**Kick-off: home companion robot with screen**

We lease learning companions to families, and our own workshop repairs them. We need a small robot that drives about the home on wheels, talks through a screen in its chest, gestures with a head and two arms, and returns by itself to a charging station. We plan 1,000 a year. It is a middle-priced product: it must look well finished, and common repairs must be quick.

**Size and mass.** With arms down, at most 450 mm tall and within a 300 mm circle. Robot and station together weigh at most 3 kg.

**Driving.** It moves at 0.15 m/s or more in any direction without turning the screen away from the person. Floors are hard, or rugs with pile up to 2 mm. It notices walls ahead and behind, and stops at a stair edge.

**Gestures.** The head turns 80° and the body 50° to each side. A hand rises above the head. Each hand may hold a 50 g toy. With both arms held forward and loaded, the robot stands safely on a 5° slope.

**Power.** Half an hour of active play, then a full charge within four hours. It refuses to charge a pack that is near freezing or above 50 °C. Robot and station each accept our 12 V, 2 A adapter with a 5.5 x 2.1 mm plug.

**Safety.** One press stops all motion, even if the software hangs.

**Terminal.** This is settled: 60 x 111 x 13 mm, 120 g, 5 V, with a 49 x 73.5 mm touch screen and five contacts on its back. Staff and parents exchange it without tools. The battery may need a screwdriver.

**Surroundings.** Dry rooms at 5 to 35 °C, with children. No cable shows from the front.

Processes and suppliers are open.

# The design

## What the home asks of it

I budget 1.05 kg for the base, 0.55 for the torso, 0.12 for the terminal, 0.09 for the head and 0.19 for each arm: 2.2 kg, plus 0.2 for the station. Three cases size the machine:

- **Arm held level with a toy.** 0.19 kg at 80 mm and 0.05 kg at 174 mm give 9.81 × (0.0152 + 0.0087) = 0.23 N m at the shoulder.
- **Both arms forward.** The waist sees twice that tilt, 0.47 N m.
- **Driving up 5°.** Slope 1.9 N, 1 m/s² of acceleration 2.2 N and 5 % rolling drag 1.1 N make 5.2 N.

## Choices that set the layout

| Question | Chosen | Rejected | Why it loses |
|---|---|---|---|
| Moving sideways | three omni wheels, 120° apart | two driven wheels and a castor | it must turn first, and the screen turns away |
| Standing | three wheels | four omni wheels | the tipping edge moves from 46 to 65 mm out, but that takes another drive, and one wheel lifts on an uneven floor |
| Waist | turntable on a track | torso on the servo's horn | the horn's bearing takes all 0.47 N m of tilt |
| Torso | two metal plates hold the servos | shells hold them | a cracked shell means realigning three joints |
| Terminal access | hooked cover with a catch | screwed cover | it needs a tool |

The base has three lobes, one round each wheel. The pack lies between them, 13 to 30 mm above the floor, to keep the weight low.

## One servo family for eleven joints

Three wheels, waist, neck and three joints in each arm use the same size of bus servo: 1.2 N m at stall, 360°/s. I allow a third of stall, 0.4 N m, for long. Eight have potentiometers; the wheel servos have encoders that read all round.

| Joint | Needed | Available |
|---|---|---|
| Shoulder | 0.23 N m, held | 0.4 N m |
| Shoulder, lifting once it has a friction band | over 0.46 N m | briefly, about 0.6 N m at half speed |
| Wheel, if one did all the work | 5.2 N × 0.03 m = 0.16 N m | 0.4 N m |
| Waist, arms spread and loaded, half speed in 0.15 s | 0.017 kg m² × 21 rad/s² = 0.36 N m | briefly, about 0.6 N m at half speed |

## Wheels that roll sideways

Each 60 mm wheel has two rows of four barrel rollers, staggered by 45°. A roller covers 35° of the rim, so 10° gaps remain between the rows' rollers. There the wheel sinks only 30 × (1 − cos 5°) = 0.11 mm. The hubs clear the floor by 2.5 mm.

The rim runs at 2π × 0.03 × 1 rev/s = 0.19 m/s. That is the speed straight sideways, one of the slowest directions; straight ahead it is 0.19 / cos 30° = 0.22 m/s. Rolling drag, 0.03 of the 1.2 N m at stall, takes 3 %. Play must end before the pack falls to 6.1 V, where 0.15 m/s is left.

The wheel hangs on its servo's output bearing. With loaded arms forward, a front wheel puts about 9 N up to 16.5 mm beyond the horn, 0.15 N m: the servo's maker must confirm this, or the axle needs an outer bearing. A guard 2 mm from the rollers keeps the leads out.

## A waist that does not load its servo

The upper body with toys weighs about 1.24 kg. On a track of 29 mm radius this rights only 12.2 N × 0.029 m = 0.35 N m, less than the 0.47 N m of tilt. A keeper ring therefore holds the turntable down, and also carries the base when someone lifts the robot by its torso. A square coupling floats in the turntable and passes on torque alone. Its 0.1 mm gaps cost about ±0.8° of play.

## Turning without winding up the leads

Waist and neck have hard stops 5° beyond their ranges. The trunk cable is tied below and above the waist and hangs in a free bow between. The head's lead rises on the neck's axis, so it only twists. Each arm's lead loops behind its shoulder, where part of it can show from the front in the narrow gap between torso and arm.

## Holding a toy

The hand has no fingers, and a toy would fall off the bare palm. An elastic strap, 6 mm wide, therefore crosses each palm near its tip, 19 mm clear of the palm switch. It is knotted through two slots in the hand plate.

A 10 mm stem under it stretches its 49 mm loop by about 10 mm, a fifth, at which the strap is bought to pull 1 N. Its two legs then press the stem down with 2 × 1 × 0.9 = 1.8 N. With friction of 0.3 at palm and strap, 0.3 × (1.8 + 1.8) = 1.1 N holds a toy that weighs 0.5 N.

## Materials and processes at 1,000 a year

| Pieces | Material | Process | What it asks of the shape |
|---|---|---|---|
| Shells, tray, guards, caps | ABS | injection moulding | walls mostly 1.5 to 2 mm, draft, screw bosses |
| Visor, windows, lenses, eyes | PC | injection moulding | bond gaps of about 0.1 mm, which also hide the gates |
| Hub plates, waist coupling, head bracket | PA6-GF30 | injection moulding | screw holes drawn with the mould |
| Turntable, idler bushes | acetal | injection moulding | plain running faces |
| Rollers | TPU on brass sleeves | overmoulding; sleeves sawn | parting at the largest diameter |
| Frame plates, brackets | aluminium 5052-H32, 1.52 or 1.9 mm | laser and bend | bend radius of one thickness |
| Charging contacts | phosphor bronze, nickel-plated | laser and bend | flat pad with a solder tag |
| Four circuit boards | FR4 | etched and soldered | the pack's plugs underneath, over the battery bay |

Printing would save the moulds, but visible faces would need finishing by hand, and the rollers alone come to 24,000 a year. The price is 47 different moulded pieces, each with its cavity.

## Power, stopping and finding the station

A 7.4 V, 3 Ah pack feeds a 20 A fuse; eleven stalled servos would draw 11 × 1.7 = 18.7 A. I estimate 3 A for lively motion and 0.7 A for electronics, so 3 / 3.7 = 0.8 h. The charger gives 1.2 A: 2.5 h, or about 3 h with the tapering end. A thermistor allows charging only from 4 to 45 °C.

A red button on top of the back pack clears, by wire, the flip-flop that keeps the servos' supply on. The processor has no part in it.

Four range sensors look out of the lobes and the front. Six floor sensors look at spots 30 mm beyond the wheels' outer contacts. At 0.17 m/s, braking at 1 m/s² takes 14 mm and leaves 16 mm, or about 0.09 s, to react. The firmware must cap all speeds at 0.17 m/s: 0.22 m/s would leave only 6 mm. The station sends a left and a right infrared beam. The robot backs in along the line where it sees both, and a funnel guides its rear wheel.

## Assembly and repair

1. Fit contacts, floor sensors, drives, guards and board to the tray.
2. Stand the lobe caps in the tray and close the base shell, which traps them.
3. Screw on the waist column.
4. Bolt finished head and arms between the frame plates, and the frame to the column.
5. Close the torso; fit cradle, controller and back cover.
6. Insert terminal, cover, catch and pack.

For a new terminal, the catch is drawn out by thumb and the cover slides up 2.5 mm and off. The pack lies behind a door with two screws. The neck servo, or the inner servo of a shoulder, means opening the torso and its frame.

## Check against the brief

| Target | Verdict |
|---|---|
| 450 mm tall, 300 mm circle | met: 401 mm, about 265 mm |
| 3 kg with station | met by the budget: 2.4 kg |
| 0.15 m/s in any direction | met at 7.4 V: 0.18 m/s in the slowest, with drag; to be capped at 0.17 |
| 2 mm pile | hubs clear it by 2.5 − 0.1 − 2 = 0.4 mm; grip to be tested |
| Walls, stair edge | to be tested |
| Head 80°, body 50° | met: 90° and 60° |
| Hand above head | met: at 170° its tip is 309 + 189.5 × cos 10° = 496 mm up, the head's top 401 |
| 50 g in each hand | estimated to hold: the arm carries it with 0.23 of 0.4 N m, and the strap grips with 1.1 N a toy of 0.5 N; to be tested |
| 5° slope, arms forward and loaded | estimated to tip at 8.5°; to be tested. Braking there at 1 m/s² acts like 5° + 5.8° = 10.8°, so the firmware must lower the arms before it drives |
| Half an hour of play | estimated at 48 min; to be tested |
| Charge in four hours | about 3 h; to be tested |
| Charging temperatures | met: 4 to 45 °C |
| Our adapter, in robot and station | met: a jack in each |
| One-press stop | missed in part: every drive loses its power by wire, but a raised arm drops until it has its friction bands. On 5° the dead wheels must hold 1.9 N × 0.03 m = 0.06 N m; if their gears don't, they need bands too |
| Terminal without tools, battery with a screwdriver | met: a thumb catch, and two screws; the terminal has 0.3 mm of room on each side, and five contacts |
| No cable in front | missed in part: the arms' leads can show in the gaps beside the torso; would you accept white sleeves there? |
| Return to the station by itself | to be tested |
| Quick common repairs | quick for terminal and battery; servo changes to be tested |
| Middle price, well finished | not costed: parts and moulds must be priced; finish to be judged on first mouldings |
| 5 to 35 °C, children | the pack may charge throughout; servo heating at 35 °C, finger gaps and the loose catch to be tested |

These weak spots stay open:

- The servos have no brakes, so arms drop when the stop is pressed. A friction band round each arm servo's horn must hold the loaded arm; lifting at the shoulder then takes over 2 × 0.23 = 0.46 N m, more than the 0.4 N m allowed for long, so lifts must be short, with rests set by a test of servo heating. On the horn's rim the band needs 0.23 / 0.009 = 26 N of drag; how it is tightened in the 3 mm beside the servo, and how long its grip lasts, has to be worked out.
- The head hides the stop button from the front. A single key on the left shoulder would be covered when the head looks right: it then lies 30 mm from the middle of the head, whose radius is 43 mm. Each shoulder therefore has a stop key, and the right one is then 43 mm away and free. When the head looks ahead, about 10 mm remain over the middle of each key, so a finger must come from outside. The remote receiver sits on the head's board, behind the smoked visor.
- A hanging arm cannot fold its elbow fully; the forearm meets the torso unless the arm is swung out, which the firmware must do first.
- The shoulder caps thin to 0.95 mm over the moving knuckle, which must shrink if knocks crack them.
- Four range beams leave gaps in which a chair leg can stand; the firmware must halt blocked wheels.
- Bonded windows do not come out undamaged; the workshop must stock spares.

The model that follows doesn't have the friction bands yet. They hold up its release, and so do your answer on the sleeves, the servo maker's on the wheels' load, and six tests: stop pressed with arms raised and on a slope, servo heating, stair edge, slope, straps with toys, and safety with children.

design.py (build123d, millimetres) builds the pieces and their assembly, and ends with product, the parts list, where each made piece names the folder of its shop programs. Its other words: bodies: what moves as one, the first standing still; joins: how the copies of a body hold; joints: a tree, each at 0 in the pose drawn; followers: pushed along until they touch; rolls: how it runs on the floor; cables: drawn only; order: each copy with the way it comes from, and how far; show: about six seconds of the product at work; along: threaded on before the wire is fixed; limbs: a latch, tab or flap that bends as part of its piece; yearly: how many are made in a year; spec: the ratings, loads, sizes and flows of such a product; drives: what moves each axis; tools: tool points with their payload. Part 1 of 4:

FILE: design.py
import math
from functools import cache

from build123d import *


# ---------------------------------------------------------------- general
WALL = 2.0  # large shells
THIN = 1.8  # arm shells
DRAFT = 1.5
INSIDE = WALL / 2  # radius of the corners in which two walls meet
SHUT_OFF = 3.5  # lean of an opening's sides where cavity and core shut on each other
GATE_ROOM, GATE_WIDE = 0.7, 8  # left free for a gate's vestige
BOND = 0.1  # room for the adhesive round a bonded piece
SHEET, STOUT = 1.52, 1.9  # aluminium brackets, bent at a radius of one thickness
CUT_PLAY, MOULD_PLAY = 0.4, 0.2  # of a hole over what it takes
LEFT, RIGHT = 1, -1  # the robot's own left is +x
BOTH = (1, -1)

# ---------------------------------------------------------------- pose
NECK_TURN = 65
ARM_SWING = {LEFT: -1, RIGHT: 2}  # forward
ELBOW_BEND = {LEFT: 6, RIGHT: 10}  # inward

# ---------------------------------------------------------------- base
LOBES = (90, 210, 330)
SEAM_Z = 33
TRAY_Z = 10  # ground clearance
LOBE_END = 122.5
LOBE_LEAN = 11
TRAY_LEAN = 4
LOBE_EDGE = 3.5
STAR_ANGLES = (0, 10, 20, 30, 45, 60)  # from a lobe's middle to the hollow between two lobes
BASE_ROWS = (  # height, and the radius at each of these angles before the lobes are cut off
    (SEAM_Z, (168, 162, 141, 115, 99, 94.5)),
    (46, (164, 157, 138, 111, 95, 90)),
    (59, (153, 147, 130, 103, 86, 80)),
    (68, (134, 128, 112, 90, 76, 72)),
    (76, (104, 100, 90, 77, 67.5, 64.5)),
    (85, (78, 76, 71, 65, 59, 57)),
    (95, (60, 59, 57, 54, 51, 50)),
    (105, (47, 46.7, 46, 45, 44, 43.6)),
    (114, (39, 39, 39, 39, 39, 39)),
)
TRAY_ROWS = (
    (TRAY_Z, (136, 128, 111, 96, 86, 83)),
    (16, (150, 141, 122, 105, 93.5, 90)),
    (24, (161, 153, 133, 112, 98, 93.7)),
    BASE_ROWS[0],
)
BASE_TOP = BASE_ROWS[-1][0]
LOBE_CAP_OUTLINE = ((46, SEAM_Z, 2.5), (45, 66, 23))  # across, height, corner; mirrored
LOBE_CAP_NOSE, LOBE_CAP_SWEEP, LOBE_CAP_ROUND, LOBE_CAP_EDGE = 131.5, 150, 27, 2.6  # its face: reach, radius in plan, in height, at the edge
CAP_EYE, CAP_PANE = (33, 14, 5), 1  # dark pane before the range sensor: width, height, corner; thickness
CAP_OPENING = (30.2, 10, 2)  # behind the pane
CAP_EYE_Z = 44
LOBE_CAP_BACK = 3.7  # its flange lies so far behind the end face
WINDOW_OUTLINE = ((33.8, 20, 0), (32.8, 64.5, 7), (0, 62, 150))  # mirrored

# ---------------------------------------------------------------- waist
COLUMN_FOOT = BASE_TOP + 0.4
COLUMN_ROWS = ((38.7, COLUMN_FOOT), (35.5, 122), (33, 132), (31.5, 146), (30.8, 163))  # radius, height
COLUMN_SPIGOT, COLUMN_TOP = 27, 171

# ---------------------------------------------------------------- torso
TORSO_TOP, TORSO_BOTTOM, TORSO_HALF = 325, 164, 53
TORSO_OUTLINE = ((43, TORSO_BOTTOM, 14), (TORSO_HALF, 278, 300), (TORSO_HALF, TORSO_TOP, 7.8))  # x, z, corner; mirrored
TORSO_FRONT, TORSO_REAR, TORSO_EDGE = 39, 22, 6.5
COLLAR_STEP, COLLAR_Y = 3.3, 33  # the raised back that carries the back pack
PACK_OUTLINE = ((43, 213, 10), (48.8, 285, 300), (48.8, 320.8, 7))
PACK_DEPTH, PACK_EDGE, PACK_SEAM_X = 30, 5, 41
CRADLE_DEPTH = 3.5
CHEST_Y = -TORSO_FRONT - CRADLE_DEPTH
CHEST_ROWS = (  # depth, half width at the top and at the bottom, bottom, top, upper and lower corner
    (0, 50.3, 42.8, 170, 315.5, 11, 22),
    (3.5, 49.4, 42.2, 171.2, 314, 11, 21),
    (8.5, 45.7, 40.1, 174.2, 309.2, 11, 17.5),
    (13, 40, 37.3, 178.2, 303, 10.5, 13.5),
    (16, 35.2, 34.6, 181.2, 298.8, 10, 10),
)
CHEST_ARCH = 1.5  # the top edge rises so much to its middle
SCREEN_Y = -55
SCREEN = (49, 73.5)
SCREEN_Z = 240.25
BEZEL_OUTER = (66, 113.5, 8)  # width, height, corner
BEZEL_INNER = (56.6, 107.5, 3)
BEZEL_Z = 239.8
TERMINAL = (60, 111, 13)
CATCH_OUTLINE = ((14.5, 298.8, 4.5), (17.3, 322, 0))
THUMB_OUTLINE, THUMB_DEPTH = ((8.6, -53, 1.2), (8.9, -47, 4.5), (0, -44.6, 16)), 2.5  # x, y, corner; mirrored
PINHOLE = (41.3, 294, 1.5)  # x, z, diameter

# ---------------------------------------------------------------- arms, from the roll axis; +x is outward
SHOULDER_X, SHOULDER_Z = 75.5, 309
ELBOW_DROP = 75
CAP_RIM_X, CAP_HALF, CAP_NOSE, CAP_SLOPE, CAP_EDGE = -17.5, 23.7, 17.3, 5.3, 4.5
CAP_TAPER, CAP_NOSE_X = 4.5, 1
CAP_SLOT_HALF, CAP_SLOT_X = 14, -1.5
CAP_LIP = 0.95  # the wall at the slot's end, where the knuckle turns 1 below it
PLATE_DEPTH, PLATE_WALL, PLATE_EDGE = 4, 1.6, 3
KNUCKLE_R, KNUCKLE_HALF, KNUCKLE_DRAFT = 15.5, 13, 1
UPPER_OUTLINE = ((-18, -20.3, 5), (-18, -92.8, 16.5), (13.2, -92.8, 16), (19, -50, 150), (18.5, -20.3, 5.5))
UPPER_HALF, UPPER_EDGE = 21.3, 4
FORE_ROUND, FORE_FLARE = 15.5, 6  # radius at the elbow, and the angle at which the sides open from it
FORE_OUTLINE = ((-18.5, -27.7, 80), (-17.5, -59, 4), (17.5, -66.5, 5), (18.5, -27.7, 80))  # from the elbow axis
FORE_HALF, FORE_EDGE = 15, 3
HAND_ROWS = ((-5, 14.5, -65.6, -114.5), (2, 14.2, -65.8, -112.5), (7, 13.8, -66.1, -107.5), (10.3, 12.4, -66.5, -101.5), (12.8, 9.5, -67.2, -94), (14.3, 5, -69, -85))  # x, half width, wrist, tip
HAND_ROOM = ((-5, 12.8, -67.3, -112.8), (1.3, 12.5, -67.5, -110.8), (6, 12.1, -67.8, -106.2), (9.2, 10.9, -68.2, -100.2), (11.4, 8.4, -68.8, -93), (12.7, 4.5, -70, -85))
HAND_SEAM, HAND_BEND_Z, HAND_BEND = 6, -72, 130  # the seam curls inward from this height, at this radius
HAND_PLATE = 2
PALM_OUTLINE = ((8, -104, 7.5), (9, -66, 3))  # y, z, corner; mirrored
PALM_RISE, PALM_RIDGE, PALM_SCREW_Z, HAND_PINHOLE_Z = 3.2, 1.2, -89, -107
STRAP, STRAP_Y, STRAP_Z = (6, 1), 9.1, -98  # elastic across the palm: width and thickness; where its legs pass through the plate

# ---------------------------------------------------------------- head, from its centre; it faces -y
HEAD_R, HEAD_Z = 43, 358
NECK_Y = -7  # the neck axis lies so far ahead of the waist axis, and of the head's centre
HEAD_FLOOR = -28  # it passes 2.2 over the power key
VISOR_BOTTOM, VISOR_BACK = -22.8, -10
VISOR_TOP = ((45, 0.5, 0), (36, 3.8, 30), (26, 9, 30), (14, 14.6, 30), (0, 17.6, 30))  # x, z, corner; mirrored
BROW_OUTLINE = ((24.5, 4, 0), (24.5, 10, 0), (0, 37, 31))
PEAK_RISE, PEAK_ANGLE, PEAK_FOOT = 1.6, 34, 7
EAR_Z, EAR_R, EAR_HOLE, EAR_LENS, EAR_RISE = -6.2, 18, 16.2, 13.7, 1.1
EYE_TURN, EYE_DIP, EYE_R, EYE_SOCKET = 30.5, 10, 11.8, 14.6
PUPIL_R, PUPIL_OFF, PUPIL_TURN = 7.6, 2.8, 25

# ---------------------------------------------------------------- charging station
DOCK_OUTLINE = ((23, 110.5, 4), (23, 75, 12), (49, 30, 8), (90, 30, 10), (108.5, 61, 16), (104.5, 97, 60), (98, 192, 14))  # a funnel leads the rear wheel into the slot, whose end stops it
DOCK_LIFT, DOCK_FOOT, UNDOCK = 0.5, 7, 150
TOWER_OUTLINE = ((57, 142, 14), (67, 95, 7), (101, 95, 7), (95, 189, 12), (30, 189, 7), (24, 172, 7))  # recessed for an angled plug, so that it stands against a wall
TOWER_HEIGHT = 62
TOWER_GATE = (60, TOWER_OUTLINE[-2][1])  # under the housing's rear rim

# ---------------------------------------------------------------- screws and their bosses
PILOT = {2.2: 1.75, 2.6: 2.05}  # at the mouth
CLEAR = {2: 2.2, 2.2: 2.4, 2.6: 2.9}
COUNTERBORE = {2: 4.6, 2.2: 4.8, 2.6: 5.5}
TOWER_WALL, TOWER_FLOOR, SPIGOT = 1.2, 1.7, 0.8

# ---------------------------------------------------------------- HerkuleX bus servo: output along +z, tail along +x
SERVO_NOSE, SERVO_TAIL, SERVO_SIDE, SERVO_FACE = 9.7, 35.3, 12, 12.5
HORN_D, HORN_BACK, HORN_FACE, HORN_PCD, HORN_PILOT = 18, 12.8, 16, 14, 5
IDLER_D, IDLER_FACE = 8, 15
FACE_HOLES, FACE_PITCH = (13, 27), 9  # M2, in both faces
SIDE_HOLES, SIDE_PITCH = (3, 20), 6
TAIL_PITCH = 8.5
SERVO_THREAD = 5.5
SOCKET_X, SOCKET_FLOOR = 30.5, 5  # a four-pin socket in each side; its plug lies flush
HORN_HOLES = [(HORN_PCD / 2 * math.cos(math.radians(a)), HORN_PCD / 2 * math.sin(math.radians(a))) for a in (45, 135, 225, 315)]

# ---------------------------------------------------------------- inside the base
WHEEL_R, WHEEL_HORN = 30, 86  # the rollers pass 4.6 behind the screws of the cap's sensor, with the guard's wall between
ROLLER_AT, ROLLER_HALF, PIN_D, PIN_LENGTH = 23.5, 9, 2, 22
SLEEVE_D, SLEEVE_WALL, SLEEVE_HALF = 3, 0.45, 9.2
HUB_R, HUB_PLATE, HUB_HALF, HUB_EDGE = 27.5, 3, 5.5, 1.5
ROW_SCREW, ROW_BOSS = 11.6, 7
DRIVE_X = WHEEL_HORN - HORN_FACE - SERVO_FACE  # the servo's rear face
DRIVE_FOOT_Z, WHEEL_WALL = 16.5, 35
DRIVE_SCREWS = [(DRIVE_X + x, t) for x in (7.5, 20.5) for t in (-18, 18)]
GUARD_WALL, GUARD_GAP, GUARD_EDGE, GUARD_FOOT_Z = 1.5, 2, 6, 19  # a hood over each wheel; the gap is to the rollers, all round
GUARD_SCREW_X, GUARD_SEAT_Z = DRIVE_X + SERVO_FACE + TAIL_PITCH, WHEEL_R + SERVO_TAIL  # it is screwed to the servo's tail
COMB_X, COMB_Z, COMB_SLOTS = 92, 56, {"range": 24, "homing": 27, "floor": 30}  # on each of its shoulders, a slot for each lead
BASE_SCREWS, BASE_MEET = [(82, -38), (82, 38)], 52
BAY, BAY_TOP, BAY_PLUG_X, THERMISTOR_PLUG = (82, 52), 30, 31.5, (34.8, 10.5)
PACK, PACK_X = (64, 50, 17), -8
DOOR, DOOR_SCREW = (106, 57, 5), 48.5
FOAM = (50, 8, 1.5)  # squeezed to 1, under the pack and behind the terminal
BASE_BOARD, BASE_BOARD_HOLES, BASE_BOARD_Z = (90, 72), (72, 46), 42.5
BOARD, BOARD_CORNER, BASE_BOARD_CORNER = 1.6, 2, 14  # the base board's front corners clear the drives
CAP_TONGUE_X, CAP_TONGUE_Z, CAP_TONGUE_SEAT = 118.4, 24, 27
HOMING_X, HOMING_APART, HOMING_Z, HOMING_FIN = LOBE_END - 0.4, 3.4, 30.4, 129  # two receivers in the rear lobe, with a fin between them
RECEIVER = (7, 5, 4)
FLOOR_SENSOR_AT, FLOOR_SENSOR_TILT = (106, 40.3, 27), 45  # in both corners of each lobe; it sees the floor 30 beyond the wheel
FLOOR_BOARD, FLOOR_OPTICS = (21.6, 8.9), (13.6, 7, 8)
RANGE_EARS, CAP_SENSOR_X, FRONT_SENSOR_Y = 18.5, 117.2, -73  # Sharp GP2Y0A21: ears 37 apart; its face lies 2.3 behind the cap's nose
CONTACT_X, CONTACT_HALF, CONTACT_T, CONTACT_Z = 47, 9.5, 0.46, TRAY_Z  # flush with the tray, so that a pin meets no edge
CONTACT_TAG_Y, CONTACT_SCREW_Y, CONTACT_PIN_Y, CONTACT_END_Y = 39, 47, 57, 65
DECK_Z, DECK_R = BASE_TOP - 2.5, 37.6
TRACK_R, TRACK_Z, TABLE_TOP = 29, DECK_Z + 2, DECK_Z + 4.5
TABLE_GATE_X = TRACK_R - GATE_ROOM
KEEPER_LIP, KEEPER_Z, KEEPER_SCREW = 26.5, TABLE_TOP + MOULD_PLAY, 31.7
COUPLING, COUPLING_HIGH = 18, 6
WAIST_RANGE, NECK_RANGE, OVERRUN = 60, 90, 5  # the hard stops lie so far beyond the ranges
WAIST_LUG, NECK_LUG = (5, 23), (3, 15)  # width, and the radius at which it begins or ends
COLUMN_SCREWS, COLUMN_MEET = (22, 30), 123
WAIST_HORN = DECK_Z - WALL - SERVO_FACE + HORN_FACE
TRUNK_D, TRUNK_AT = 6.4, 20  # two power cores and the signal cable in a braided sleeve
TRUNK_HOLE, TRUNK_SLOT = (11, 8.5), 13  # the plugs pass the holes end on; the deck's slot stands clear of the sleeve
TRUNK_POST_Y, TRUNK_TIE_Z = 15, 121.5  # it is tied to a post of the turntable,
TRUNK_LOW_Y, TRUNK_LOW_Z = -23, 68  # and to a bracket under the servo
WAIST_SERVO_Z = WAIST_HORN - HORN_FACE - SERVO_FACE  # its underside

# ---------------------------------------------------------------- inside the torso
PITCH_X = SHOULDER_X + CAP_RIM_X - PLATE_DEPTH - HORN_FACE  # middle of the pitch servo
NECK_HORN = 321.5
NECK_SHELF = NECK_HORN - HORN_FACE - SERVO_FACE
NECK_HOLE, NECK_NOTCH = 18, 20
FRAME_OUTLINE = ((23, COLUMN_TOP, 2), (23, 252, 10), (47.5, 268, 6), (47.5, SHOULDER_Z + 2, 2), (14.5, SHOULDER_Z + 2, 2), (14.5, NECK_SHELF - 7, 0.8))
SHELF_HALF = 12.5
FRAME_FOOT = (17, 178)  # screws into the column: x, z
FRAME_SCREWS = [(x, z) for x in (-16, 16) for z in (205, 255)]
TORSO_SCREWS, TORSO_MEET = [(-20.5, 317.5), (20.5, 317.5), (-30, 182), (30, 182)], 14  # the upper two show
CRADLE_SCREWS = [(x * s, z) for x, z in ((37, 291), (33.5, 193)) for s in BOTH]
HOOK_X, HOOK_Z, HOOK_T, HOOK_W, HOOK_DROP, HOOK_TIP = 36, (208, 275), 1.8, 8, 2.5, 2.9
CATCH_GUIDES = [(1.3, 5, 0, s * 11, 306) for s in BOTH]
CATCH_TONGUE, CATCH_WIDE, CATCH_BARB, CATCH_FLOOR = 1, 5, 0.8, 2.2
CATCH_HOOK_Z, CHEST_GATE_Z = 300.2, CHEST_ROWS[0][3] + 0.4
LINK_Z, LINK = 225, (16, 6)  # the terminal's connector
PACK_SCREWS, PACK_MEET = [(x * s, z) for x, z in ((39, 310), (34, 224)) for s in BOTH], 41
CONTROLLER, CONTROLLER_HOLES, CONTROLLER_Z, CONTROLLER_Y = (74, 66), (66, 58), 267, 38
JACK_X, JACK_Z, SWITCH_CUT = 20, 226, (19.2, 13)  # beside the main switch
STOP_Y = 51  # the stop button stands on top of the back pack, outside the sweep of head and arms
STOP_BARREL, STOP_HEAD, STOP_BUTTON, STOP_NUT = (12, 12, 18), (14, 1.5), (9, 2.8), (14, 3)  # diameter, thread, depth; the others across and high
STOP_RAISE, STOP_TRAVEL, STOP_TAB = 0.3, 1.5, (2.5, 5)  # tabs: from the middle, length
ARM_LEAD_D, ARM_LEAD_Y, ARM_LEAD_Z = 3.6, CONTROLLER_Y + BOARD + 2.6, 268  # ten wires in a braided sleeve
TIE_BAR_D, TIE_BAR_X = 3, 40.3
TIE_BAR_Y = ARM_LEAD_Y - (ARM_LEAD_D + TIE_BAR_D) / 2
HEAD_SLOT = (35, 3.5, 12)  # for the head's lead: half length, from y, to y; its corner shows
HEAD_LEAD_D = 2.2  # four wires in a braided sleeve
NECK_TIE_Y, NECK_TIE_ANGLE, NECK_LEAD_TURN_Y = 10.4, 135, 5.8  # it is tied on the left screw tower, and turns from there toward the neck's axis
PANEL_OUTLINE = ((26.5, -25.5, 2), (45, -25.5, 2), (45, 0, 0), (26.5, 0, 0))
KEY_AT, KEY_D, KEY_PINS, KEY_MOUND = (36, -12.5), 10.5, (3.5, -3.5), (15.5, 18, 4.5)

# ---------------------------------------------------------------- inside arms, head and station
CHEEK_R, BUSH_D, BUSH_FLANGE = 10, 7, 10
BUSH_SEAT, BUSH_NECK = 16, HORN_FACE + STOUT + 0.3
WEB_FLOOR = 1.1  # of the shoulder plate, between horn and bracket
CAP_SCREW_X, CAP_SCREW_Z = -13, 12.4
UPPER_SCREWS, UPPER_MEET = [(-10.2, -44.6), (10.8, -53)], -7
ARM_LEAD_HOLE, ARM_LEAD_AT = (5.4, 9.8, 1, -12.8, -35.5), (-13.2, -39.8)  # the plugs pass the hole; the lead is tied to the screw's tower
FORE_SCREWS = [(-11, -44), (-1.2, -52)]
TANG_HALF, TANG_TOP, TANG_RIB, TANG_SCREW = 8.5, -37.5, 4.5, (5, -45)
HEAD_SCREWS, HEAD_MEET = [(-26, -12), (26, -12), (-17, 24), (17, 24)], 14
NECK_TUBE, NECK_FLANGE_Z = 11, HEAD_FLOOR + 6
EAR_LAMP_X, CROWN_FOIL = 27, 30
NECK_EARS = [(-14, NECK_Y - 7), (14, NECK_Y - 7), (0, NECK_Y + 15.6)]
NECK_FLANGE_R, NECK_COLLAR = 14.5, (13, 4)  # radius, height
NECK_OPEN = NECK_RANGE + OVERRUN + 14  # the bracket's tube is open so far to each side of the lead
HEAD_POST_Y, HEAD_TIE_Z = NECK_Y - 12, 0
HEAD_BOARD, HEAD_BOARD_Y, HEAD_BOARD_Z, HEAD_BOARD_HOLES = (46, 22), -25.6, -6, 14
DOCK_SCREWS = [(x * s, y) for x, y in ((84, 112), (78, 172)) for s in BOTH]
DOCK_JACK, DOCK_LEAD = (10, 50), (-46, 160)  # x, z; x, y
DOCK_PADS, DOCK_PAD_Z = [(x * s, y) for x, y in ((72, 58), (55, 178)) for s in BOTH], 3
DOCK_BOARD, DOCK_BOARD_HOLES, DOCK_BOARD_Y, DOCK_BOARD_Z = (72, 12), 65, 162.5, HOMING_Z - 2 - BOARD  # its two lamps lie level with the receivers

# ---------------------------------------------------------------- leads
POWER, BUS, SIGNAL, SENSE, WIRE = 2.4, 2, 2.8, 1.5, 0.8  # one core of 1.5 mm2; four of 0.14; eight of 0.14; three or four of 0.05, or one of 0.25; one of 0.14
TIE_WIDE, TIE_THICK = 2.5, 0.9

X, Y, Z = Vector(1, 0, 0), Vector(0, 1, 0), Vector(0, 0, 1)
FRONT = Plane.XZ  # a sketch in x and z, drawn out toward -y
BACK = Plane((0, 0, 0), x_dir=(-1, 0, 0), z_dir=(0, 1, 0))


# ================================================================ shapes that many pieces share
def tan(degrees):
    return math.tan(math.radians(degrees))


def mirrored(half):
    """A whole outline from its +x half, counter-clockwise."""
    return (*half, *((-x, *rest) for x, *rest in reversed(half) if x))


def rounded(corners, plane=Plane.XY, inset=0.0):
    """The face inside corners (u, v, radius), moved in by inset."""
    spots = [Vector(u, v) for u, v, _ in corners]
    hand = math.copysign(1, sum(a.cross(b).Z for a, b in zip(spots, spots[1:] + spots[:1])))
    ends, edges = [], []
    for k, (_, _, r) in enumerate(corners):
        back, on = (spots[k - 1] - spots[k]).normalized(), (spots[(k + 1) % len(spots)] - spots[k]).normalized()
        half, middle = math.radians(back.get_angle(on)) / 2, (back + on).normalized()
        convex = math.copysign(1, on.cross(back).Z) * hand
        tip = spots[k] + middle * (convex * inset / math.sin(half))
        r = max(r - convex * inset, 0.3) if r else 0
        ends.append((tip + back * (r / math.tan(half)), tip + middle * (r / math.sin(half) - r), tip + on * (r / math.tan(half))))
    for (a, m, b), (following, _, _) in zip(ends, ends[1:] + ends[:1]):
        if (a - b).length > 1e-6:
            edges.append(Edge.make_three_point_arc(*map(plane.from_local_coords, (a, m, b))))
        edges.append(Edge.make_line(plane.from_local_coords(b), plane.from_local_coords(following)))
    face = Face(Wire(edges))
    return face if face.normal_at().dot(plane.z_dir) > 0 else -face


def oblong(width, height, corner=0, u=0, v=0):
    return tuple((u + a * width / 2, v + b * height / 2, corner) for a, b in ((1, -1), (1, 1), (-1, 1), (-1, -1)))


def prism(corners, plane, start, end, inset=0.0, draft=0.0):
    """An outline drawn out from start to end along the plane's normal; draft narrows it toward end."""
    faces = [rounded(corners, plane.offset(h), inset + abs(h - start) * tan(draft)) for h in (start, end)]
    if draft:
        return Solid.make_loft([face.outer_wire() for face in faces], ruled=True)
    return Solid.extrude(faces[0], plane.z_dir * (end - start))


def dish(corners, plane, depth, edge, inset=0.0):
    """A drafted body with a rounded far edge; with inset, the room inside it."""
    with BuildPart() as body:
        extrude(rounded(corners, plane, inset), amount=depth - inset, taper=DRAFT)
        if edge > inset:
            fillet(body.faces().sort_by(Axis(plane.origin, plane.z_dir))[-1].edges(), edge - inset)
    return body.part


def rod(at, way, d, length, draft=0.0):
    """A round pin from a point; draft widens it on its way."""
    plane = Plane(at, z_dir=way)
    return Solid.make_cone(d / 2, d / 2 + length * tan(draft), length, plane) if draft else Solid.make_cylinder(d / 2, length, plane)


def block(x0, x1, y0, y1, z0, z1):
    return Solid.make_box(abs(x1 - x0), abs(y1 - y0), abs(z1 - z0), Plane((min(x0, x1), min(y0, y1), min(z0, z1))))


def ball(r, axis=(0, 0, 1), seam=(0, 1, 0)):
    return Solid.make_sphere(r, Plane((0, 0, 0), x_dir=seam, z_dir=axis))


def lofted(faces):
    return Solid.make_loft([face.outer_wire() for face in faces])


def level(edges, height, axis=Axis.Z):
    """Those that lie wholly at this height along the axis."""
    return [edge for edge in edges if all(abs((edge @ t).dot(axis.direction) - height) < 0.01 for t in (0, 0.4, 1))]


def at_lobes(shapes, turn=0):
    return [shape.rotate(Axis.Z, lobe + turn) for lobe in LOBES for shape in shapes]


def other_hand(part):
    with BuildPart() as twin:
        add(part)
        mirror(about=Plane.YZ, mode=Mode.REPLACE)
    return twin.part


# ================================================================ outer bodies
def star(z, radii, inset=0.0):
    """A three-lobed section of the base."""
    sector = [*zip(STAR_ANGLES, radii), *((120 - a, r) for a, r in zip(STAR_ANGLES[-2:0:-1], radii[-2:0:-1]))]
    spots = [Vector(r, 0, z).rotate(Axis.Z, lobe + a) for lobe in LOBES for a, r in sector]
    ways = [(b - a).normalized() for a, b in zip(spots[-1:] + spots[:-1], spots[1:] + spots[:1])]
    spots = [p + Vector(-way.Y, way.X) * inset for p, way in zip(spots, ways)]
    steps = [lobe - LOBES[0] + a for lobe in LOBES for a, _ in sector] + [360]
    return Wire([Edge.make_spline(spots, periodic=True, parameters=steps)])


def lobe_end(lean, out=0.0):
    """The leaning end face of the lobe that lies along +x."""
    return Plane((LOBE_END + out, 0, SEAM_Z), x_dir=(0, 1, 0), z_dir=(1, 0, tan(lean)))


def lobed(sections, lean, inset):
    with BuildPart() as body:
        add(Solid.make_loft(sections))
        add(at_lobes([prism(oblong(170, 170), lobe_end(lean, -inset), 0, 80)]), mode=Mode.SUBTRACT)
        ends = [face for face in body.faces().filter_by(GeomType.PLANE) if abs(face.normal_at().Z) < 0.5]
        fillet([edge for face in ends for edge in face.edges() if edge.geom_type != GeomType.LINE], LOBE_EDGE - inset)
    return body.part


@cache
def base_body(inset=0.0):
    drops = (0, 0.2, 0.5, 0.8, 0.85, 0.8, 0.7, 0.55, 0.5)  # where the surface lies flat, the wall is measured downward
    return lobed([star(z - inset * drop, radii, inset * (1 - drop * drop) ** 0.5) for (z, radii), drop in zip(BASE_ROWS, drops)], LOBE_LEAN, inset)


@cache
def tray_body(inset=0.0):
    lifts, ins = (1, 0.5, 0.15, 0), (0.4, 0.87, 1, 1)
    return lobed([star(z + inset * lift, radii, inset * share) for (z, radii), lift, share in zip(TRAY_ROWS, lifts, ins)], -TRAY_LEAN, inset)


@cache
def lobe_cap_body(inset=0.0):
    centre = LOBE_CAP_NOSE - LOBE_CAP_SWEEP
    with BuildPart() as face:
        with BuildSketch(Plane.XZ):
            with BuildLine():
                x, r = LOBE_CAP_NOSE - LOBE_CAP_ROUND, LOBE_CAP_ROUND - inset
                ThreePointArc((x, CAP_EYE_Z - r), (x + r, CAP_EYE_Z), (x, CAP_EYE_Z + r))
                Polyline((x, CAP_EYE_Z + r), (x - 20, CAP_EYE_Z + r), (x - 20, CAP_EYE_Z - r), (x, CAP_EYE_Z - r))
            make_face()
        revolve(axis=Axis((centre, 0, 0), (0, 0, 1)), revolution_arc=60)
    with BuildPart() as body:
        extrude(rounded(mirrored(LOBE_CAP_OUTLINE), Plane.YZ.offset(LOBE_END - 20), inset - 20 * tan(0.6)), amount=32, taper=0.6)
        add(face.part.rotate(Axis((centre, 0, 0), (0, 0, 1)), -30), mode=Mode.INTERSECT)
        if not inset:
            fillet(body.faces().sort_by(Axis.X)[-1].edges(), LOBE_CAP_EDGE - 0.3)
    return body.part


@cache
def torso_front_body(inset=0.0):
    return dish(mirrored(TORSO_OUTLINE), FRONT, TORSO_FRONT, TORSO_EDGE, inset)


@cache
def torso_rear_body(inset=0.0):
    with BuildPart() as body:
        add(dish(mirrored(TORSO_OUTLINE), BACK, TORSO_REAR, TORSO_EDGE - 2, inset))
        extrude(rounded(mirrored(TORSO_OUTLINE), BACK, COLLAR_STEP + inset), amount=COLLAR_Y - inset, taper=DRAFT)
        if inset:
            fillet(body.faces().sort_by(Axis.Y)[-1].edges(), INSIDE)
    return body.part


@cache
def back_cover_body(inset=0.0):
    return dish(mirrored(PACK_OUTLINE), BACK.offset(COLLAR_Y), PACK_DEPTH, PACK_EDGE, inset)


def chest_section(row):
    _, top_half, low_half, low, high, upper, lower = row
    return mirrored(((low_half, low, lower), (top_half, high - CHEST_ARCH, upper), (0, high, 600)))


@cache
def chest_body(inset=0.0):
    backs, ins = (0, 0.35, 0.65, 0.8, 0.85), (1, 0.93, 0.75, 0.6, 0.5)
    return lofted([rounded(chest_section(row), FRONT.offset(row[0] - CHEST_Y - inset * back), inset * share) for row, back, share in zip(CHEST_ROWS, backs, ins)])


def nose(radius, slope):
    """Where two lines meet that leave a circle at this slope."""
    return radius / math.sin(math.radians(slope))


CAP_RIM_HALF = (CAP_NOSE_X + nose(CAP_NOSE, CAP_SLOPE) - CAP_RIM_X) * tan(CAP_SLOPE)


@cache
def shoulder_cap_body(inset=0.0):
    tip, back = CAP_NOSE_X + nose(CAP_NOSE, CAP_SLOPE), CAP_RIM_X - 12
    rise, half = (tip - back) * tan(CAP_SLOPE), CAP_HALF + 17 * tan(CAP_TAPER)
    with BuildPart() as body:
        add(prism(((back, rise, 0), (back, -rise, 0), (tip, 0, CAP_NOSE)), FRONT, -30, 30, inset))
        add(prism(((back - 5, -half, 0), (back + 65, -half + 70 * tan(CAP_TAPER), 0), (back + 65, half - 70 * tan(CAP_TAPER), 0), (back - 5, half, 0)), Plane.XY, -30, 30, inset), mode=Mode.INTERSECT)
        cheeks = body.faces().sort_by(Axis.Y)
        fillet([edge for face in (cheeks[0], cheeks[-1]) for edge in face.edges() if edge.center().X > back + 5], CAP_EDGE - inset)
        split(bisect_by=Plane.YZ.offset(CAP_RIM_X))
    return body.part


@cache
def shoulder_plate_body(inset=0.0):
    return dish(oblong(2 * CAP_HALF, 2 * CAP_RIM_HALF, CAP_EDGE), Plane((CAP_RIM_X, 0, 0), x_dir=(0, 1, 0), z_dir=(-1, 0, 0)), PLATE_DEPTH, PLATE_EDGE, inset)


def facing(corners, face):
    """An outline in x and z, and the plane from which it is drawn out to the front (-1) or the rear (1)."""
    return (corners, FRONT) if face < 0 else (tuple((-x, z, r) for x, z, r in corners), BACK)


KNUCKLE_OUTLINE = ((-KNUCKLE_R - 0.4, -26, 0), (KNUCKLE_R + 0.4, -26, 0), (0, nose(KNUCKLE_R, 0.87), KNUCKLE_R))
FORE_PROFILE = (*FORE_OUTLINE, (0, nose(FORE_ROUND, FORE_FLARE), FORE_ROUND))


def knuckle(face, inset):
    """The front half of the knuckle; at the rear, only the notch through which the servo reaches into it."""
    with BuildPart() as half:
        extrude(rounded(*facing(KNUCKLE_OUTLINE, face), inset), amount=KNUCKLE_HALF, taper=KNUCKLE_DRAFT if face < 0 else SHUT_OFF)
    return half.part


@cache
def upper_arm_body(face, inset=0.0):
    with BuildPart() as body:
        add(dish(*facing(UPPER_OUTLINE, face), UPPER_HALF, UPPER_EDGE, inset))
        if face < 0 or inset:
            add(knuckle(face, inset))
    return body.part


@cache
def forearm_body(face, inset=0.0):
    return dish(*facing(FORE_PROFILE, face), FORE_HALF, FORE_EDGE, inset)


def hand_section(row):
    _, half, wrist, tip = row
    return mirrored(((half * 0.97, tip, half * 0.8), (half, wrist, half * 0.4)))


def hand_body(rows):
    return lofted([rounded(hand_section(row), Plane.YZ.offset(row[0])) for row in rows])


@cache
def crown_body():
    """The ball with its small peak over the brow."""
    foot = math.sqrt(HEAD_R**2 - PEAK_FOOT**2)
    peak = Plane((0, 0, 0), x_dir=(1, 0, 0), z_dir=Vector(0, -1, tan(PEAK_ANGLE)).cross(Vector(-1, 0, 0)))
    with BuildPart() as body:
        add(ball(HEAD_R))
        revolve(rounded(((0, foot - 2, 0), (PEAK_FOOT + 1.5, foot - 2, 0), (PEAK_FOOT + 1.5, foot - 0.6, 0), (3, HEAD_R + 0.5, 10), (0.7, HEAD_R + PEAK_RISE, 1), (0, HEAD_R + PEAK_RISE, 0)), peak), Axis((0, 0, 0), peak.y_dir))
    return body.part


def column_body():
    with BuildPart() as body:
        with BuildSketch(Plane.XZ):
            with BuildLine():
                Spline(*COLUMN_ROWS)
                shoulder = COLUMN_ROWS[-1][1]
                Polyline(COLUMN_ROWS[-1], (COLUMN_SPIGOT, shoulder), (COLUMN_SPIGOT - 0.2, COLUMN_TOP), (0, COLUMN_TOP), (0, COLUMN_FOOT), COLUMN_ROWS[0])
            make_face()
        revolve(axis=Axis.Z)
    return body.part


@cache
def dock_foot_body(inset=0.0):
    return dish(mirrored(DOCK_OUTLINE), Plane.XY.offset(DOCK_LIFT), DOCK_FOOT - DOCK_LIFT, 3, inset)


@cache
def dock_tower_body(inset=0.0):
    return dish(mirrored(TOWER_OUTLINE), Plane.XY.offset(DOCK_FOOT), TOWER_HEIGHT, 4.5, inset)


# ================================================================ where the links stand
def arm_frame(side):
    return Pos(side * SHOULDER_X, 0, SHOULDER_Z) * Rot(X=-ARM_SWING[side])


def forearm_frame(side):
    return arm_frame(side) * Pos(0, 0, -ELBOW_DROP) * Rot(Y=side * ELBOW_BEND[side])


def turned(side):
    """What both arms share is turned round on the right one."""
    return Rot(Z=90 - 90 * side)


HEAD_FRAME = Pos(0, NECK_Y, HEAD_Z) * Rot(Z=NECK_TURN) * Pos(0, -NECK_Y, 0)


# ================================================================ screw bosses: "at" lies where two pieces meet, "way" is the way the screw goes in
def boss(at, way, d, length):
    return rod(at, way, 2 * d, length, 0.9)


def pilot(at, way, d, depth):
    return rod(at, way, PILOT[d], depth, -0.7)


def tower(at, way, d, length, spigot=SPIGOT):
    return rod(Vector(at) + way * spigot, -way, COUNTERBORE[d] + 2 * TOWER_WALL, length + spigot, 0.6).rotate(Axis(at, way), 180)


def counterbore(at, way, d, length=62):
    return rod(Vector(at) - way * TOWER_FLOOR, -way, COUNTERBORE[d], length, 0.6)


def tower_holes(at, way, d, spigot=SPIGOT):
    """Counterbore, hole, and the tapered recess that leads in and centres the other piece's boss."""
    return [counterbore(at, way, d), rod(at, -way, CLEAR[d], TOWER_FLOOR), *([rod(at, way, 2 * d + 0.2, spigot, 15)] if spigot else [])]


def rib(corners, plane, start, end):
    """Drawn from its free edge at start to its root at end."""
    return prism(corners, plane, start, end, 0, -0.6)


def tower_radius(d, back):
    """So far back from where it meets the other piece."""
    return COUNTERBORE[d] / 2 + TOWER_WALL + (back + SPIGOT) * tan(0.6)


def tie_post(tie, root):
    """An upright pin that takes a cable tie at this point."""
    top = Vector(tie) + Z * 4
    return rod(top, -Z, TIE_BAR_D - 0.1, top.Z - root, 0.6)


def horn_holes(plane, start, end, play=MOULD_PLAY):
    return [rod(plane.from_local_coords((u, v, start)), plane.z_dir, d + play, end - start) for u, v, d in [(0, 0, HORN_PILOT), *((u, v, 2) for u, v in HORN_HOLES)]]


def bent(line, plane, half, t, radius=None):
    """Sheet that follows a line of square corners (u, v), with its thickness on the left, half wide to each side of the plane."""
    spots, radius = [Vector(*p) for p in line], radius or t
    ways = [(b - a).normalized() for a, b in zip(spots, spots[1:])]
    lefts = [Z.cross(way) * t for way in ways]
    shifts = [lefts[0], *(a + b for a, b in zip(lefts, lefts[1:])), lefts[-1]]
    turns = [0, *(round(a.cross(b).Z) for a, b in zip(ways, ways[1:])), 0]
    right = [(p.X, p.Y, turn and radius + t * (turn > 0)) for p, turn in zip(spots, turns)]
    left = [((p + s).X, (p + s).Y, turn and radius + t * (turn < 0)) for p, s, turn in zip(spots, shifts, turns)]
    return prism((*right, *reversed(left)), plane, -half, half)


# ================================================================ base
def cap_notches(start=LOBE_END - 12):
    (low_half, _, _), top = LOBE_CAP_OUTLINE
    return at_lobes([prism(mirrored(((low_half + 0.3, SEAM_Z - 10, 0), top)), Plane.YZ, start, LOBE_END + 5, -0.3)])


def window_notch(inset=0.0):
    return prism(mirrored(WINDOW_OUTLINE), FRONT, 66, 105, inset)


def trunk_slot():
    with BuildPart() as slot:
        with BuildSketch(Plane.XY.offset(DECK_Z - WALL - 1)):
            with BuildLine() as path:
                CenterArc((0, 0), TRUNK_AT, 20, 140)
            SlotArc(path.line.edge(), TRUNK_SLOT)
        extrude(amount=WALL + 2)
    return slot.part


WAIST_SCREWS = [Vector(s * FACE_PITCH, -h, DECK_Z) for s in BOTH for h in FACE_HOLES]
KEEPER_SCREWS = [Vector(KEEPER_SCREW, 0, DECK_Z).rotate(Axis.Z, 45 + 90 * k) for k in range(4)]


def waist_screw_room():
    return [prism(oblong(5, 12, 0, at.X, at.Y), Plane.XY, DECK_Z, TRACK_Z) for at in WAIST_SCREWS]


def make_base_shell():
    bosses = [Vector(r, t, BASE_MEET).rotate(Axis.Z, lobe) for lobe in LOBES for r, t in BASE_SCREWS]
    with BuildPart() as room:
        add(base_body(WALL))
        split(bisect_by=Plane.XY.offset(DECK_Z - WALL), keep=Keep.BOTTOM)
        fillet(room.faces().sort_by(Axis.Z)[-1].edges(), INSIDE)
        add([boss(at, Z, 2.6, 30) for at in bosses], mode=Mode.SUBTRACT)
        add(at_lobes([rib(oblong(6, 1.2, 0, 108.7, t), Plane.XY, 65, 77) for t in (-14, 14)]), mode=Mode.SUBTRACT)  # they back the caps' flanges
    with BuildPart() as shell:
        add(base_body())
        add(room.part, mode=Mode.SUBTRACT)
        add(rod((0, 0, DECK_Z), Z, 2 * DECK_R, 4), mode=Mode.SUBTRACT)
        fillet(level(shell.edges(), DECK_Z), INSIDE)
        with BuildSketch(Plane.XY.offset(DECK_Z)):  # the turntable's track, which also centres the keeper
            Circle(TRACK_R)
            Circle(TRACK_R - WALL, mode=Mode.SUBTRACT)
        extrude(amount=TRACK_Z - DECK_Z)
        add(waist_screw_room(), mode=Mode.SUBTRACT)
        add([*cap_notches(LOBE_END - 10.3), window_notch()], mode=Mode.SUBTRACT)
        add([pilot(at, Z, 2.6, 17) for at in bosses], mode=Mode.SUBTRACT)
        add([trunk_slot(), rod((0, 0, DECK_Z), -Z, HORN_D + 1, WALL)], mode=Mode.SUBTRACT)
        add([*(rod(at, -Z, CLEAR[2], WALL) for at in WAIST_SCREWS), *(rod(at, -Z, CLEAR[2.2], WALL) for at in KEEPER_SCREWS)], mode=Mode.SUBTRACT)
    return shell.part


def floor_sensor_plane(side):
    """The face of the sensor's board; it looks down and outward."""
    r, t, z = FLOOR_SENSOR_AT
    return Plane((r, side * t, z), x_dir=(1, 0, tan(FLOOR_SENSOR_TILT)), z_dir=(tan(FLOOR_SENSOR_TILT), 0, -1))


def floor_sensor_seat(side):
    """A gabled rib that fits the corner between the sensor's board and its optics, and a fence that holds it to the wheel's wall."""
    r, t, z = FLOOR_SENSOR_AT
    with BuildPart() as gable:
        add(rib(oblong(11, 2, 0, r - 2.5, side * t), Plane.XY, z, TRAY_Z))
        add(prism(oblong(20, 6, 0, -FLOOR_OPTICS[0] / 2 - 10), floor_sensor_plane(side), 0, 20), mode=Mode.INTERSECT)
    return [gable.part, rib(oblong(7, 1.2, 0, r - 5.5, side * (t + FLOOR_BOARD[1] / 2 + 0.8)), Plane.XY, z - 2, TRAY_Z)]


def floor_sensor_openings():
    r, t, z = FLOOR_SENSOR_AT
    return at_lobes([prism(oblong(18, FLOOR_OPTICS[1] + 1.2, 0, r + 9.5, s * t), Plane.XY, TRAY_Z - 1, z - 5, 0, SHUT_OFF) for s in BOTH])


def grid(size, z=0):
    return [Vector(a * size[0] / 2, b * size[1] / 2, z) for a in BOTH for b in BOTH]


def tray_tower_spots():
    return [Vector(r, t, BASE_MEET).rotate(Axis.Z, lobe) for lobe in LOBES for r, t in BASE_SCREWS]


def battery_bay():
    """Two fins keep the pack out of the pocket in which it is plugged in."""
    with BuildPart() as bay:
        add(prism(oblong(*BAY, 2), Plane.XY, TRAY_Z + WALL, BAY_TOP, 0, 1))
        fillet(level(bay.edges(), BAY_TOP), INSIDE)
        add([rib(oblong(1.3, 9, 0, PACK_X + PACK[0] / 2 + 1.3, s * 12), Plane.XY, BAY_TOP - 9, BAY_TOP + 1) for s in BOTH], mode=Mode.SUBTRACT)
    seat = [oblong(*DOOR), oblong(GATE_WIDE, 2 * GATE_ROOM, 0, 0, DOOR[1] / 2)]  # with room for the door's gate
    return [bay.part, *(prism(outline, Plane.XY, TRAY_Z - 1, TRAY_Z + WALL, -0.2) for outline in seat)]


def bay_housing():
    """The bay's walls and the door's seat, as they stand on the tray's floor."""
    floor, top = TRAY_Z + WALL, BAY_TOP + WALL
    with BuildPart() as housing:
        add([prism(oblong(*DOOR), Plane.XY, floor, floor + WALL, -WALL), prism(oblong(*BAY, 2), Plane.XY, floor, top, -WALL, 1)])
        fillet(level(housing.edges(), top), INSIDE + WALL)
        fillet(housing.faces().filter_by(Axis.Z).sort_by(Axis.Z)[1].inner_wires()[0].edges(), INSIDE / 2)
    return housing.part


def base_gate():
    """Under the shell's rim, behind the left cap, where it reaches furthest."""
    rim = base_body().faces().sort_by(Axis.Z)[0]
    return max((edge @ (k / 24) for edge in rim.edges() for k in range(25)), key=lambda at: at.X)


HOMING_SEAT = HOMING_Z - RECEIVER[1] / 2 - BOND


def homing_notch():
    return prism(oblong(2 * RECEIVER[0] + 2.1, 14, 0, 0, HOMING_X - RECEIVER[2] + 6.7), Plane.XY, HOMING_SEAT, SEAM_Z + 1, 0, -SHUT_OFF)


def homing_fin():
    """It shades each receiver from the other's side."""
    root = LOBE_END - 2.1
    fin, foot = (oblong(width, reach - root, 0, 0, (reach + root) / 2) for width, reach in ((1.5, HOMING_FIN), (1.3, LOBE_END - 1)))
    return [prism(fin, Plane.XY, HOMING_SEAT, SEAM_Z, 0, 0.6), lofted([rounded(foot, Plane.XY.offset(HOMING_SEAT - 7)), rounded(fin, Plane.XY.offset(HOMING_SEAT))])]


def contact_recesses():
    front, rear = CONTACT_TAG_Y + 1, CONTACT_END_Y + 0.2
    return [prism(oblong(2 * CONTACT_HALF + 0.4, rear - front, 1, s * CONTACT_X, (front + rear) / 2), Plane.XY, TRAY_Z - 1, CONTACT_Z + CONTACT_T) for s in BOTH]


def cap_tongue(side, play=0.0, low=CAP_TONGUE_Z):
    """It reaches down behind the tray's rim, astride the wheel's wall."""
    front, back, top = LOBE_END - WALL - 0.15 + play, CAP_TONGUE_X - play, SEAM_Z + (0.5 if play else WALL)
    lean = (SEAM_Z - low) * tan(TRAY_LEAN)
    return prism(((back + 0.1, low, 0), (front - lean, low, 0), (front, SEAM_Z, 0), (front, top, 0), (back, top, 0)), FRONT, -side * WHEEL_WALL - 3.5, 3.5 - side * WHEEL_WALL)


def tray_pilots():
    """The holes that are cored from below."""
    return [*(pilot((s * DOOR_SCREW, 0, TRAY_Z + WALL), Z, 2.6, 7) for s in BOTH), *(pilot((s * CONTACT_X, CONTACT_SCREW_Y, TRAY_Z), Z, 2.2, 7.8) for s in BOTH)]

def make_tray():
    floor = TRAY_Z + WALL
    drives = [Vector(r, t, DRIVE_FOOT_Z).rotate(Axis.Z, lobe) for lobe in LOBES for r, t in DRIVE_SCREWS]
    with BuildPart() as room:
        add(tray_body(WALL))
        fillet(level(room.edges(), floor), INSIDE)
        for side in BOTH:  # walls and gussets take each wheel's load to the towers and the rim
            add(at_lobes([rib(oblong(12, 1.4, 0, 118, side * WHEEL_WALL), Plane.XY, SEAM_Z, TRAY_Z), rib(oblong(51, 1.3, 0, 88.5, side * WHEEL_WALL), Plane.XY, 25, TRAY_Z), *floor_sensor_seat(side)]), mode=Mode.SUBTRACT)
            add(at_lobes([rib(oblong(1.3, 11.5, 0, r, side * (WHEEL_WALL - 5.75)), Plane.XY, 24, TRAY_Z) for r, _ in DRIVE_SCREWS[::2]]), mode=Mode.SUBTRACT)
        add(at_lobes([rib(oblong(1.2, 48, 0, r), Plane.XY, DRIVE_FOOT_Z - 0.3, TRAY_Z) for r, _ in DRIVE_SCREWS[::2]]), mode=Mode.SUBTRACT)
        add(at_lobes([cap_tongue(s, BOND, CAP_TONGUE_SEAT - MOULD_PLAY) for s in BOTH]))  # notches for the caps' tongues
    with BuildPart() as tray:
        add(tray_body())
        add(room.part, mode=Mode.SUBTRACT)
        add(at_lobes([rib(oblong(6, 1.3, 0, 115.2, s * WHEEL_WALL), Plane.XY, SEAM_Z + 2.5, SEAM_Z) for s in BOTH]))  # stops behind the caps
        add([tower(at, Z, 2.6, BASE_MEET - floor + 1) for at in tray_tower_spots()])
        add(bay_housing())
        add([boss(at, -Z, 2.6, DRIVE_FOOT_Z - floor) for at in drives])
        add([boss(at, -Z, 2.2, BASE_BOARD_Z - BAY_TOP - WALL / 2) for at in grid(BASE_BOARD_HOLES, BASE_BOARD_Z)])
        add([boss((s * DOOR_SCREW, 0, floor + 8.5), -Z, 2.6, 8) for s in BOTH] + [boss((s * CONTACT_X, CONTACT_SCREW_Y, TRAY_Z + 9.3), -Z, 2.2, 8) for s in BOTH])
        add([*battery_bay(), *contact_recesses(), *floor_sensor_openings(), homing_notch()], mode=Mode.SUBTRACT)
        add(homing_fin())
        add(prism(oblong(GATE_WIDE, GATE_WIDE, 0, *tuple(base_gate())[:2]), Plane.XY, SEAM_Z + 1, SEAM_Z - GATE_ROOM, 0, SHUT_OFF), mode=Mode.SUBTRACT)  # room for the shell's gate
        add([hole for at in tray_tower_spots() for hole in tower_holes(at, Z, 2.6)], mode=Mode.SUBTRACT)
        add([*(pilot(at, -Z, 2.6, DRIVE_FOOT_Z - TRAY_Z) for at in drives), *(pilot(at, -Z, 2.2, 6.5) for at in grid(BASE_BOARD_HOLES, BASE_BOARD_Z)), *tray_pilots()], mode=Mode.SUBTRACT)
        add(at_lobes([prism(oblong(27, 54, 3, WHEEL_HORN + 2 * HUB_HALF), Plane.XY, TRAY_Z - 1, floor + 1)]), mode=Mode.SUBTRACT)
        with BuildSketch(Plane.XY.offset(TRAY_Z)):
            with Locations(*[(s * CONTACT_X, CONTACT_TAG_Y + 0.5) for s in BOTH]):
                Rectangle(7, 3.4)
        extrude(amount=WALL, mode=Mode.SUBTRACT)
        add(prism(oblong(13, 24, 1, BAY_PLUG_X + 1, 6), Plane.XY, BAY_TOP, BAY_TOP + WALL), mode=Mode.SUBTRACT)  # the base board's sockets for the pack and its thermistor are reached through it
    return tray.part


def make_battery_door():
    with BuildPart() as door:
        add(prism(oblong(*DOOR), Plane.XY, TRAY_Z, TRAY_Z + WALL))
        with Locations(*[(s * DOOR_SCREW, 0, TRAY_Z + WALL) for s in BOTH]):
            Hole(CLEAR[2.6] / 2)
        add(prism(oblong(14, 3, 1.4, 0, 6 - DOOR[1] / 2), Plane.XY, TRAY_Z, TRAY_Z + 0.8), mode=Mode.SUBTRACT)  # nail grip
    return door.part


def cap_eye(proud, depth, inset=0.0):
    """A skin along the cap's face, within the pane's outline."""
    sweep = Axis((LOBE_CAP_NOSE - LOBE_CAP_SWEEP, 0, 0), (0, 0, 1))
    with BuildPart() as skin:
        with BuildSketch(Plane.XZ):
            with Locations(Pos(LOBE_CAP_NOSE - LOBE_CAP_ROUND, CAP_EYE_Z) * Rot(Z=180)):
                Circle(LOBE_CAP_ROUND + proud)
                Circle(LOBE_CAP_ROUND - depth, mode=Mode.SUBTRACT)
            with Locations((LOBE_CAP_NOSE, CAP_EYE_Z)):
                Rectangle(10, CAP_EYE[1] + 4, mode=Mode.INTERSECT)
        revolve(axis=sweep, revolution_arc=20)
    with BuildPart() as eye:
        add(skin.part.rotate(sweep, -10))
        add(prism(oblong(*CAP_EYE, 0, CAP_EYE_Z), Plane.YZ, CAP_SENSOR_X, LOBE_CAP_NOSE + 2, inset), mode=Mode.INTERSECT)
    return eye.part


def make_cap_pane():
    """It lies flush in a rebate of the cap, whose ledge takes a knock."""
    return cap_eye(0, CAP_PANE, BOND)


def make_lobe_cap():
    with BuildPart() as room:
        add(lobe_cap_body(WALL))
        add([boss((CAP_SENSOR_X, s * RANGE_EARS, CAP_EYE_Z), X, 2.6, 13) for s in BOTH], mode=Mode.SUBTRACT)
    with BuildPart() as flange:
        add(prism(mirrored(LOBE_CAP_OUTLINE), Plane.YZ, LOBE_END - 15, LOBE_END, -1.7, 1.5))
        split(bisect_by=lobe_end(LOBE_LEAN, -WALL - 0.1), keep=Keep.BOTTOM)
        split(bisect_by=Plane.XY.offset(SEAM_Z + 4))
    with BuildPart() as cap:
        add(lobe_cap_body())
        add(flange.part)
        add(room.part, mode=Mode.SUBTRACT)
        split(bisect_by=lobe_end(LOBE_LEAN, -LOBE_CAP_BACK))
        add([cap_tongue(s) for s in BOTH])
        add([prism(oblong(5, 1.9, 0, CAP_TONGUE_X + 1, s * WHEEL_WALL), Plane.XY, CAP_TONGUE_SEAT, CAP_TONGUE_Z, 0, -6) for s in BOTH], mode=Mode.SUBTRACT)
        add(prism(oblong(*CAP_OPENING, 0, CAP_EYE_Z), Plane.YZ, CAP_SENSOR_X - 1, LOBE_CAP_NOSE + 1), mode=Mode.SUBTRACT)
        add(cap_eye(1, CAP_PANE + 0.03), mode=Mode.SUBTRACT)
        add([pilot((CAP_SENSOR_X, s * RANGE_EARS, CAP_EYE_Z), X, 2.6, 7.8) for s in BOTH], mode=Mode.SUBTRACT)
    return cap.part


def make_sensor_window():
    spots = [(s * RANGE_EARS, FRONT_SENSOR_Y, CAP_EYE_Z) for s in BOTH]
    with BuildPart() as room:
        add(base_body(WALL))
        add([boss(at, -Y, 2.6, 24) for at in spots], mode=Mode.SUBTRACT)
    with BuildPart() as window:
        add(base_body())
        add(window_notch(BOND), mode=Mode.INTERSECT)
        add(room.part, mode=Mode.SUBTRACT)
        add([pilot(at, -Y, 2.6, 17) for at in spots], mode=Mode.SUBTRACT)
    return window.part


def make_drive_bracket():
    back, top = DRIVE_X - STOUT, WHEEL_R + FACE_HOLES[1] + 4
    with BuildPart() as bracket:
        add(bent(((back, top), (back, DRIVE_FOOT_Z), (DRIVE_SCREWS[-1][0] + 4.5, DRIVE_FOOT_Z)), FRONT, 25, STOUT))
        add(prism(mirrored(((23, 10, 0), (23, 45, 4), (13, 53, 3), (13, top - 0.2, 3))), Plane.YZ, back - 1, WHEEL_HORN), mode=Mode.INTERSECT)
        fillet(bracket.edges().filter_by(Axis.Z).group_by(Axis.X)[-1], 3)
        add([rod((r, t, DRIVE_FOOT_Z), Z, 2.6 + CUT_PLAY, STOUT) for r, t in DRIVE_SCREWS], mode=Mode.SUBTRACT)
        add([rod((back, s * FACE_PITCH, WHEEL_R + h), X, 2 + CUT_PLAY, STOUT) for s in BOTH for h in FACE_HOLES], mode=Mode.SUBTRACT)
        add(rod((back, 0, WHEEL_R), X, IDLER_D + CUT_PLAY, STOUT), mode=Mode.SUBTRACT)
    return bracket.part


def guard_hood(inset=0.0):
    """An arch round the wheel, closed at both ends; with inset, the room inside it."""
    radius, foot = WHEEL_R + GUARD_GAP + GUARD_WALL, GUARD_FOOT_Z - 5
    middle, length = WHEEL_HORN + 2 * HUB_HALF, 2 * (HUB_HALF + radius - ROLLER_AT)
    tip = WHEEL_R + nose(radius, 1)
    with BuildPart() as hood:
        add(prism(mirrored((((tip - foot) * tan(1), foot, 0), (0, tip, radius))), Plane.YZ, middle - length, middle + length, inset))
        add(prism(oblong(length, 3 * radius, 0, middle), Plane.XY, WHEEL_R + radius + 1, foot - 1, inset, -0.6), mode=Mode.INTERSECT)
        ends = hood.faces().sort_by(Axis.X)
        fillet([edge for face in (ends[0], ends[-1]) for edge in face.edges() if edge.center().Z > foot + 3], GUARD_EDGE - inset)
    return hood.part


def guard_saddle(inset=0.0):
    """It straddles the servo; with inset, the room for the servo, which is open toward the robot's middle."""
    back, front, top = DRIVE_X, DRIVE_X + 2 * SERVO_FACE + 2 * GUARD_WALL, GUARD_SEAT_Z + GUARD_WALL
    outline = oblong(front - back, 2 * (SERVO_SIDE + GUARD_WALL) + MOULD_PLAY, 0, (front + back) / 2)
    with BuildPart() as saddle:
        add(prism(outline, Plane.XY, top - inset, GUARD_FOOT_Z - 2, inset, -0.6))
        if inset:
            fillet(saddle.edges() - saddle.faces().sort_by(Axis.X)[0].edges() - saddle.faces().sort_by(Axis.Z)[0].edges(), GUARD_WALL / 2)
        split(bisect_by=Plane((GUARD_SCREW_X - 3, 0, top), z_dir=(1, 0, -tan(SHUT_OFF))))
    return saddle.part


def guard_screw_spots():
    return [Vector(GUARD_SCREW_X, s * TAIL_PITCH, GUARD_SEAT_Z + GUARD_WALL) for s in BOTH]


def make_wheel_guard():
    """It shuts the wheel off from the leads, and stands between the tray's walls. The leads are pressed into the slots of its two combs."""
    first, *_, last = COMB_SLOTS.values()
    with BuildPart() as guard:
        add(guard_hood())
        add(guard_saddle())
        fillet([edge for edge in guard.edges(Select.NEW) if edge.center().Z > GUARD_FOOT_Z], GUARD_WALL / 2)
        add([rib(oblong(GUARD_WALL, last - first + 3 * SENSE, 0, COMB_X, s * (first + last) / 2), Plane.XY, COMB_Z + 3.5, WHEEL_R) for s in BOTH])
        add([guard_hood(GUARD_WALL), guard_saddle(GUARD_WALL)], mode=Mode.SUBTRACT)
        split(bisect_by=Plane.XY.offset(GUARD_FOOT_Z))
        add([prism(oblong(4, SENSE - 0.1, 0, COMB_X, s * t), Plane.XY, COMB_Z - 1, COMB_Z + 4, 0, -1) for s in BOTH for t in COMB_SLOTS.values()], mode=Mode.SUBTRACT)
        add([rod(at, -Z, CLEAR[2], GUARD_WALL) for at in guard_screw_spots()], mode=Mode.SUBTRACT)
    return guard.part


def pin_grooves():
    return [rod((ROLLER_AT, -PIN_LENGTH / 2 - 0.1, 0), Y, PIN_D, PIN_LENGTH + 0.2).rotate(Axis.Z, 45 + 90 * k) for k in range(4)]


def row_pilots():
    return [pilot((0, s * ROW_SCREW, 0), Z, 2.2, ROW_BOSS) for s in BOTH]
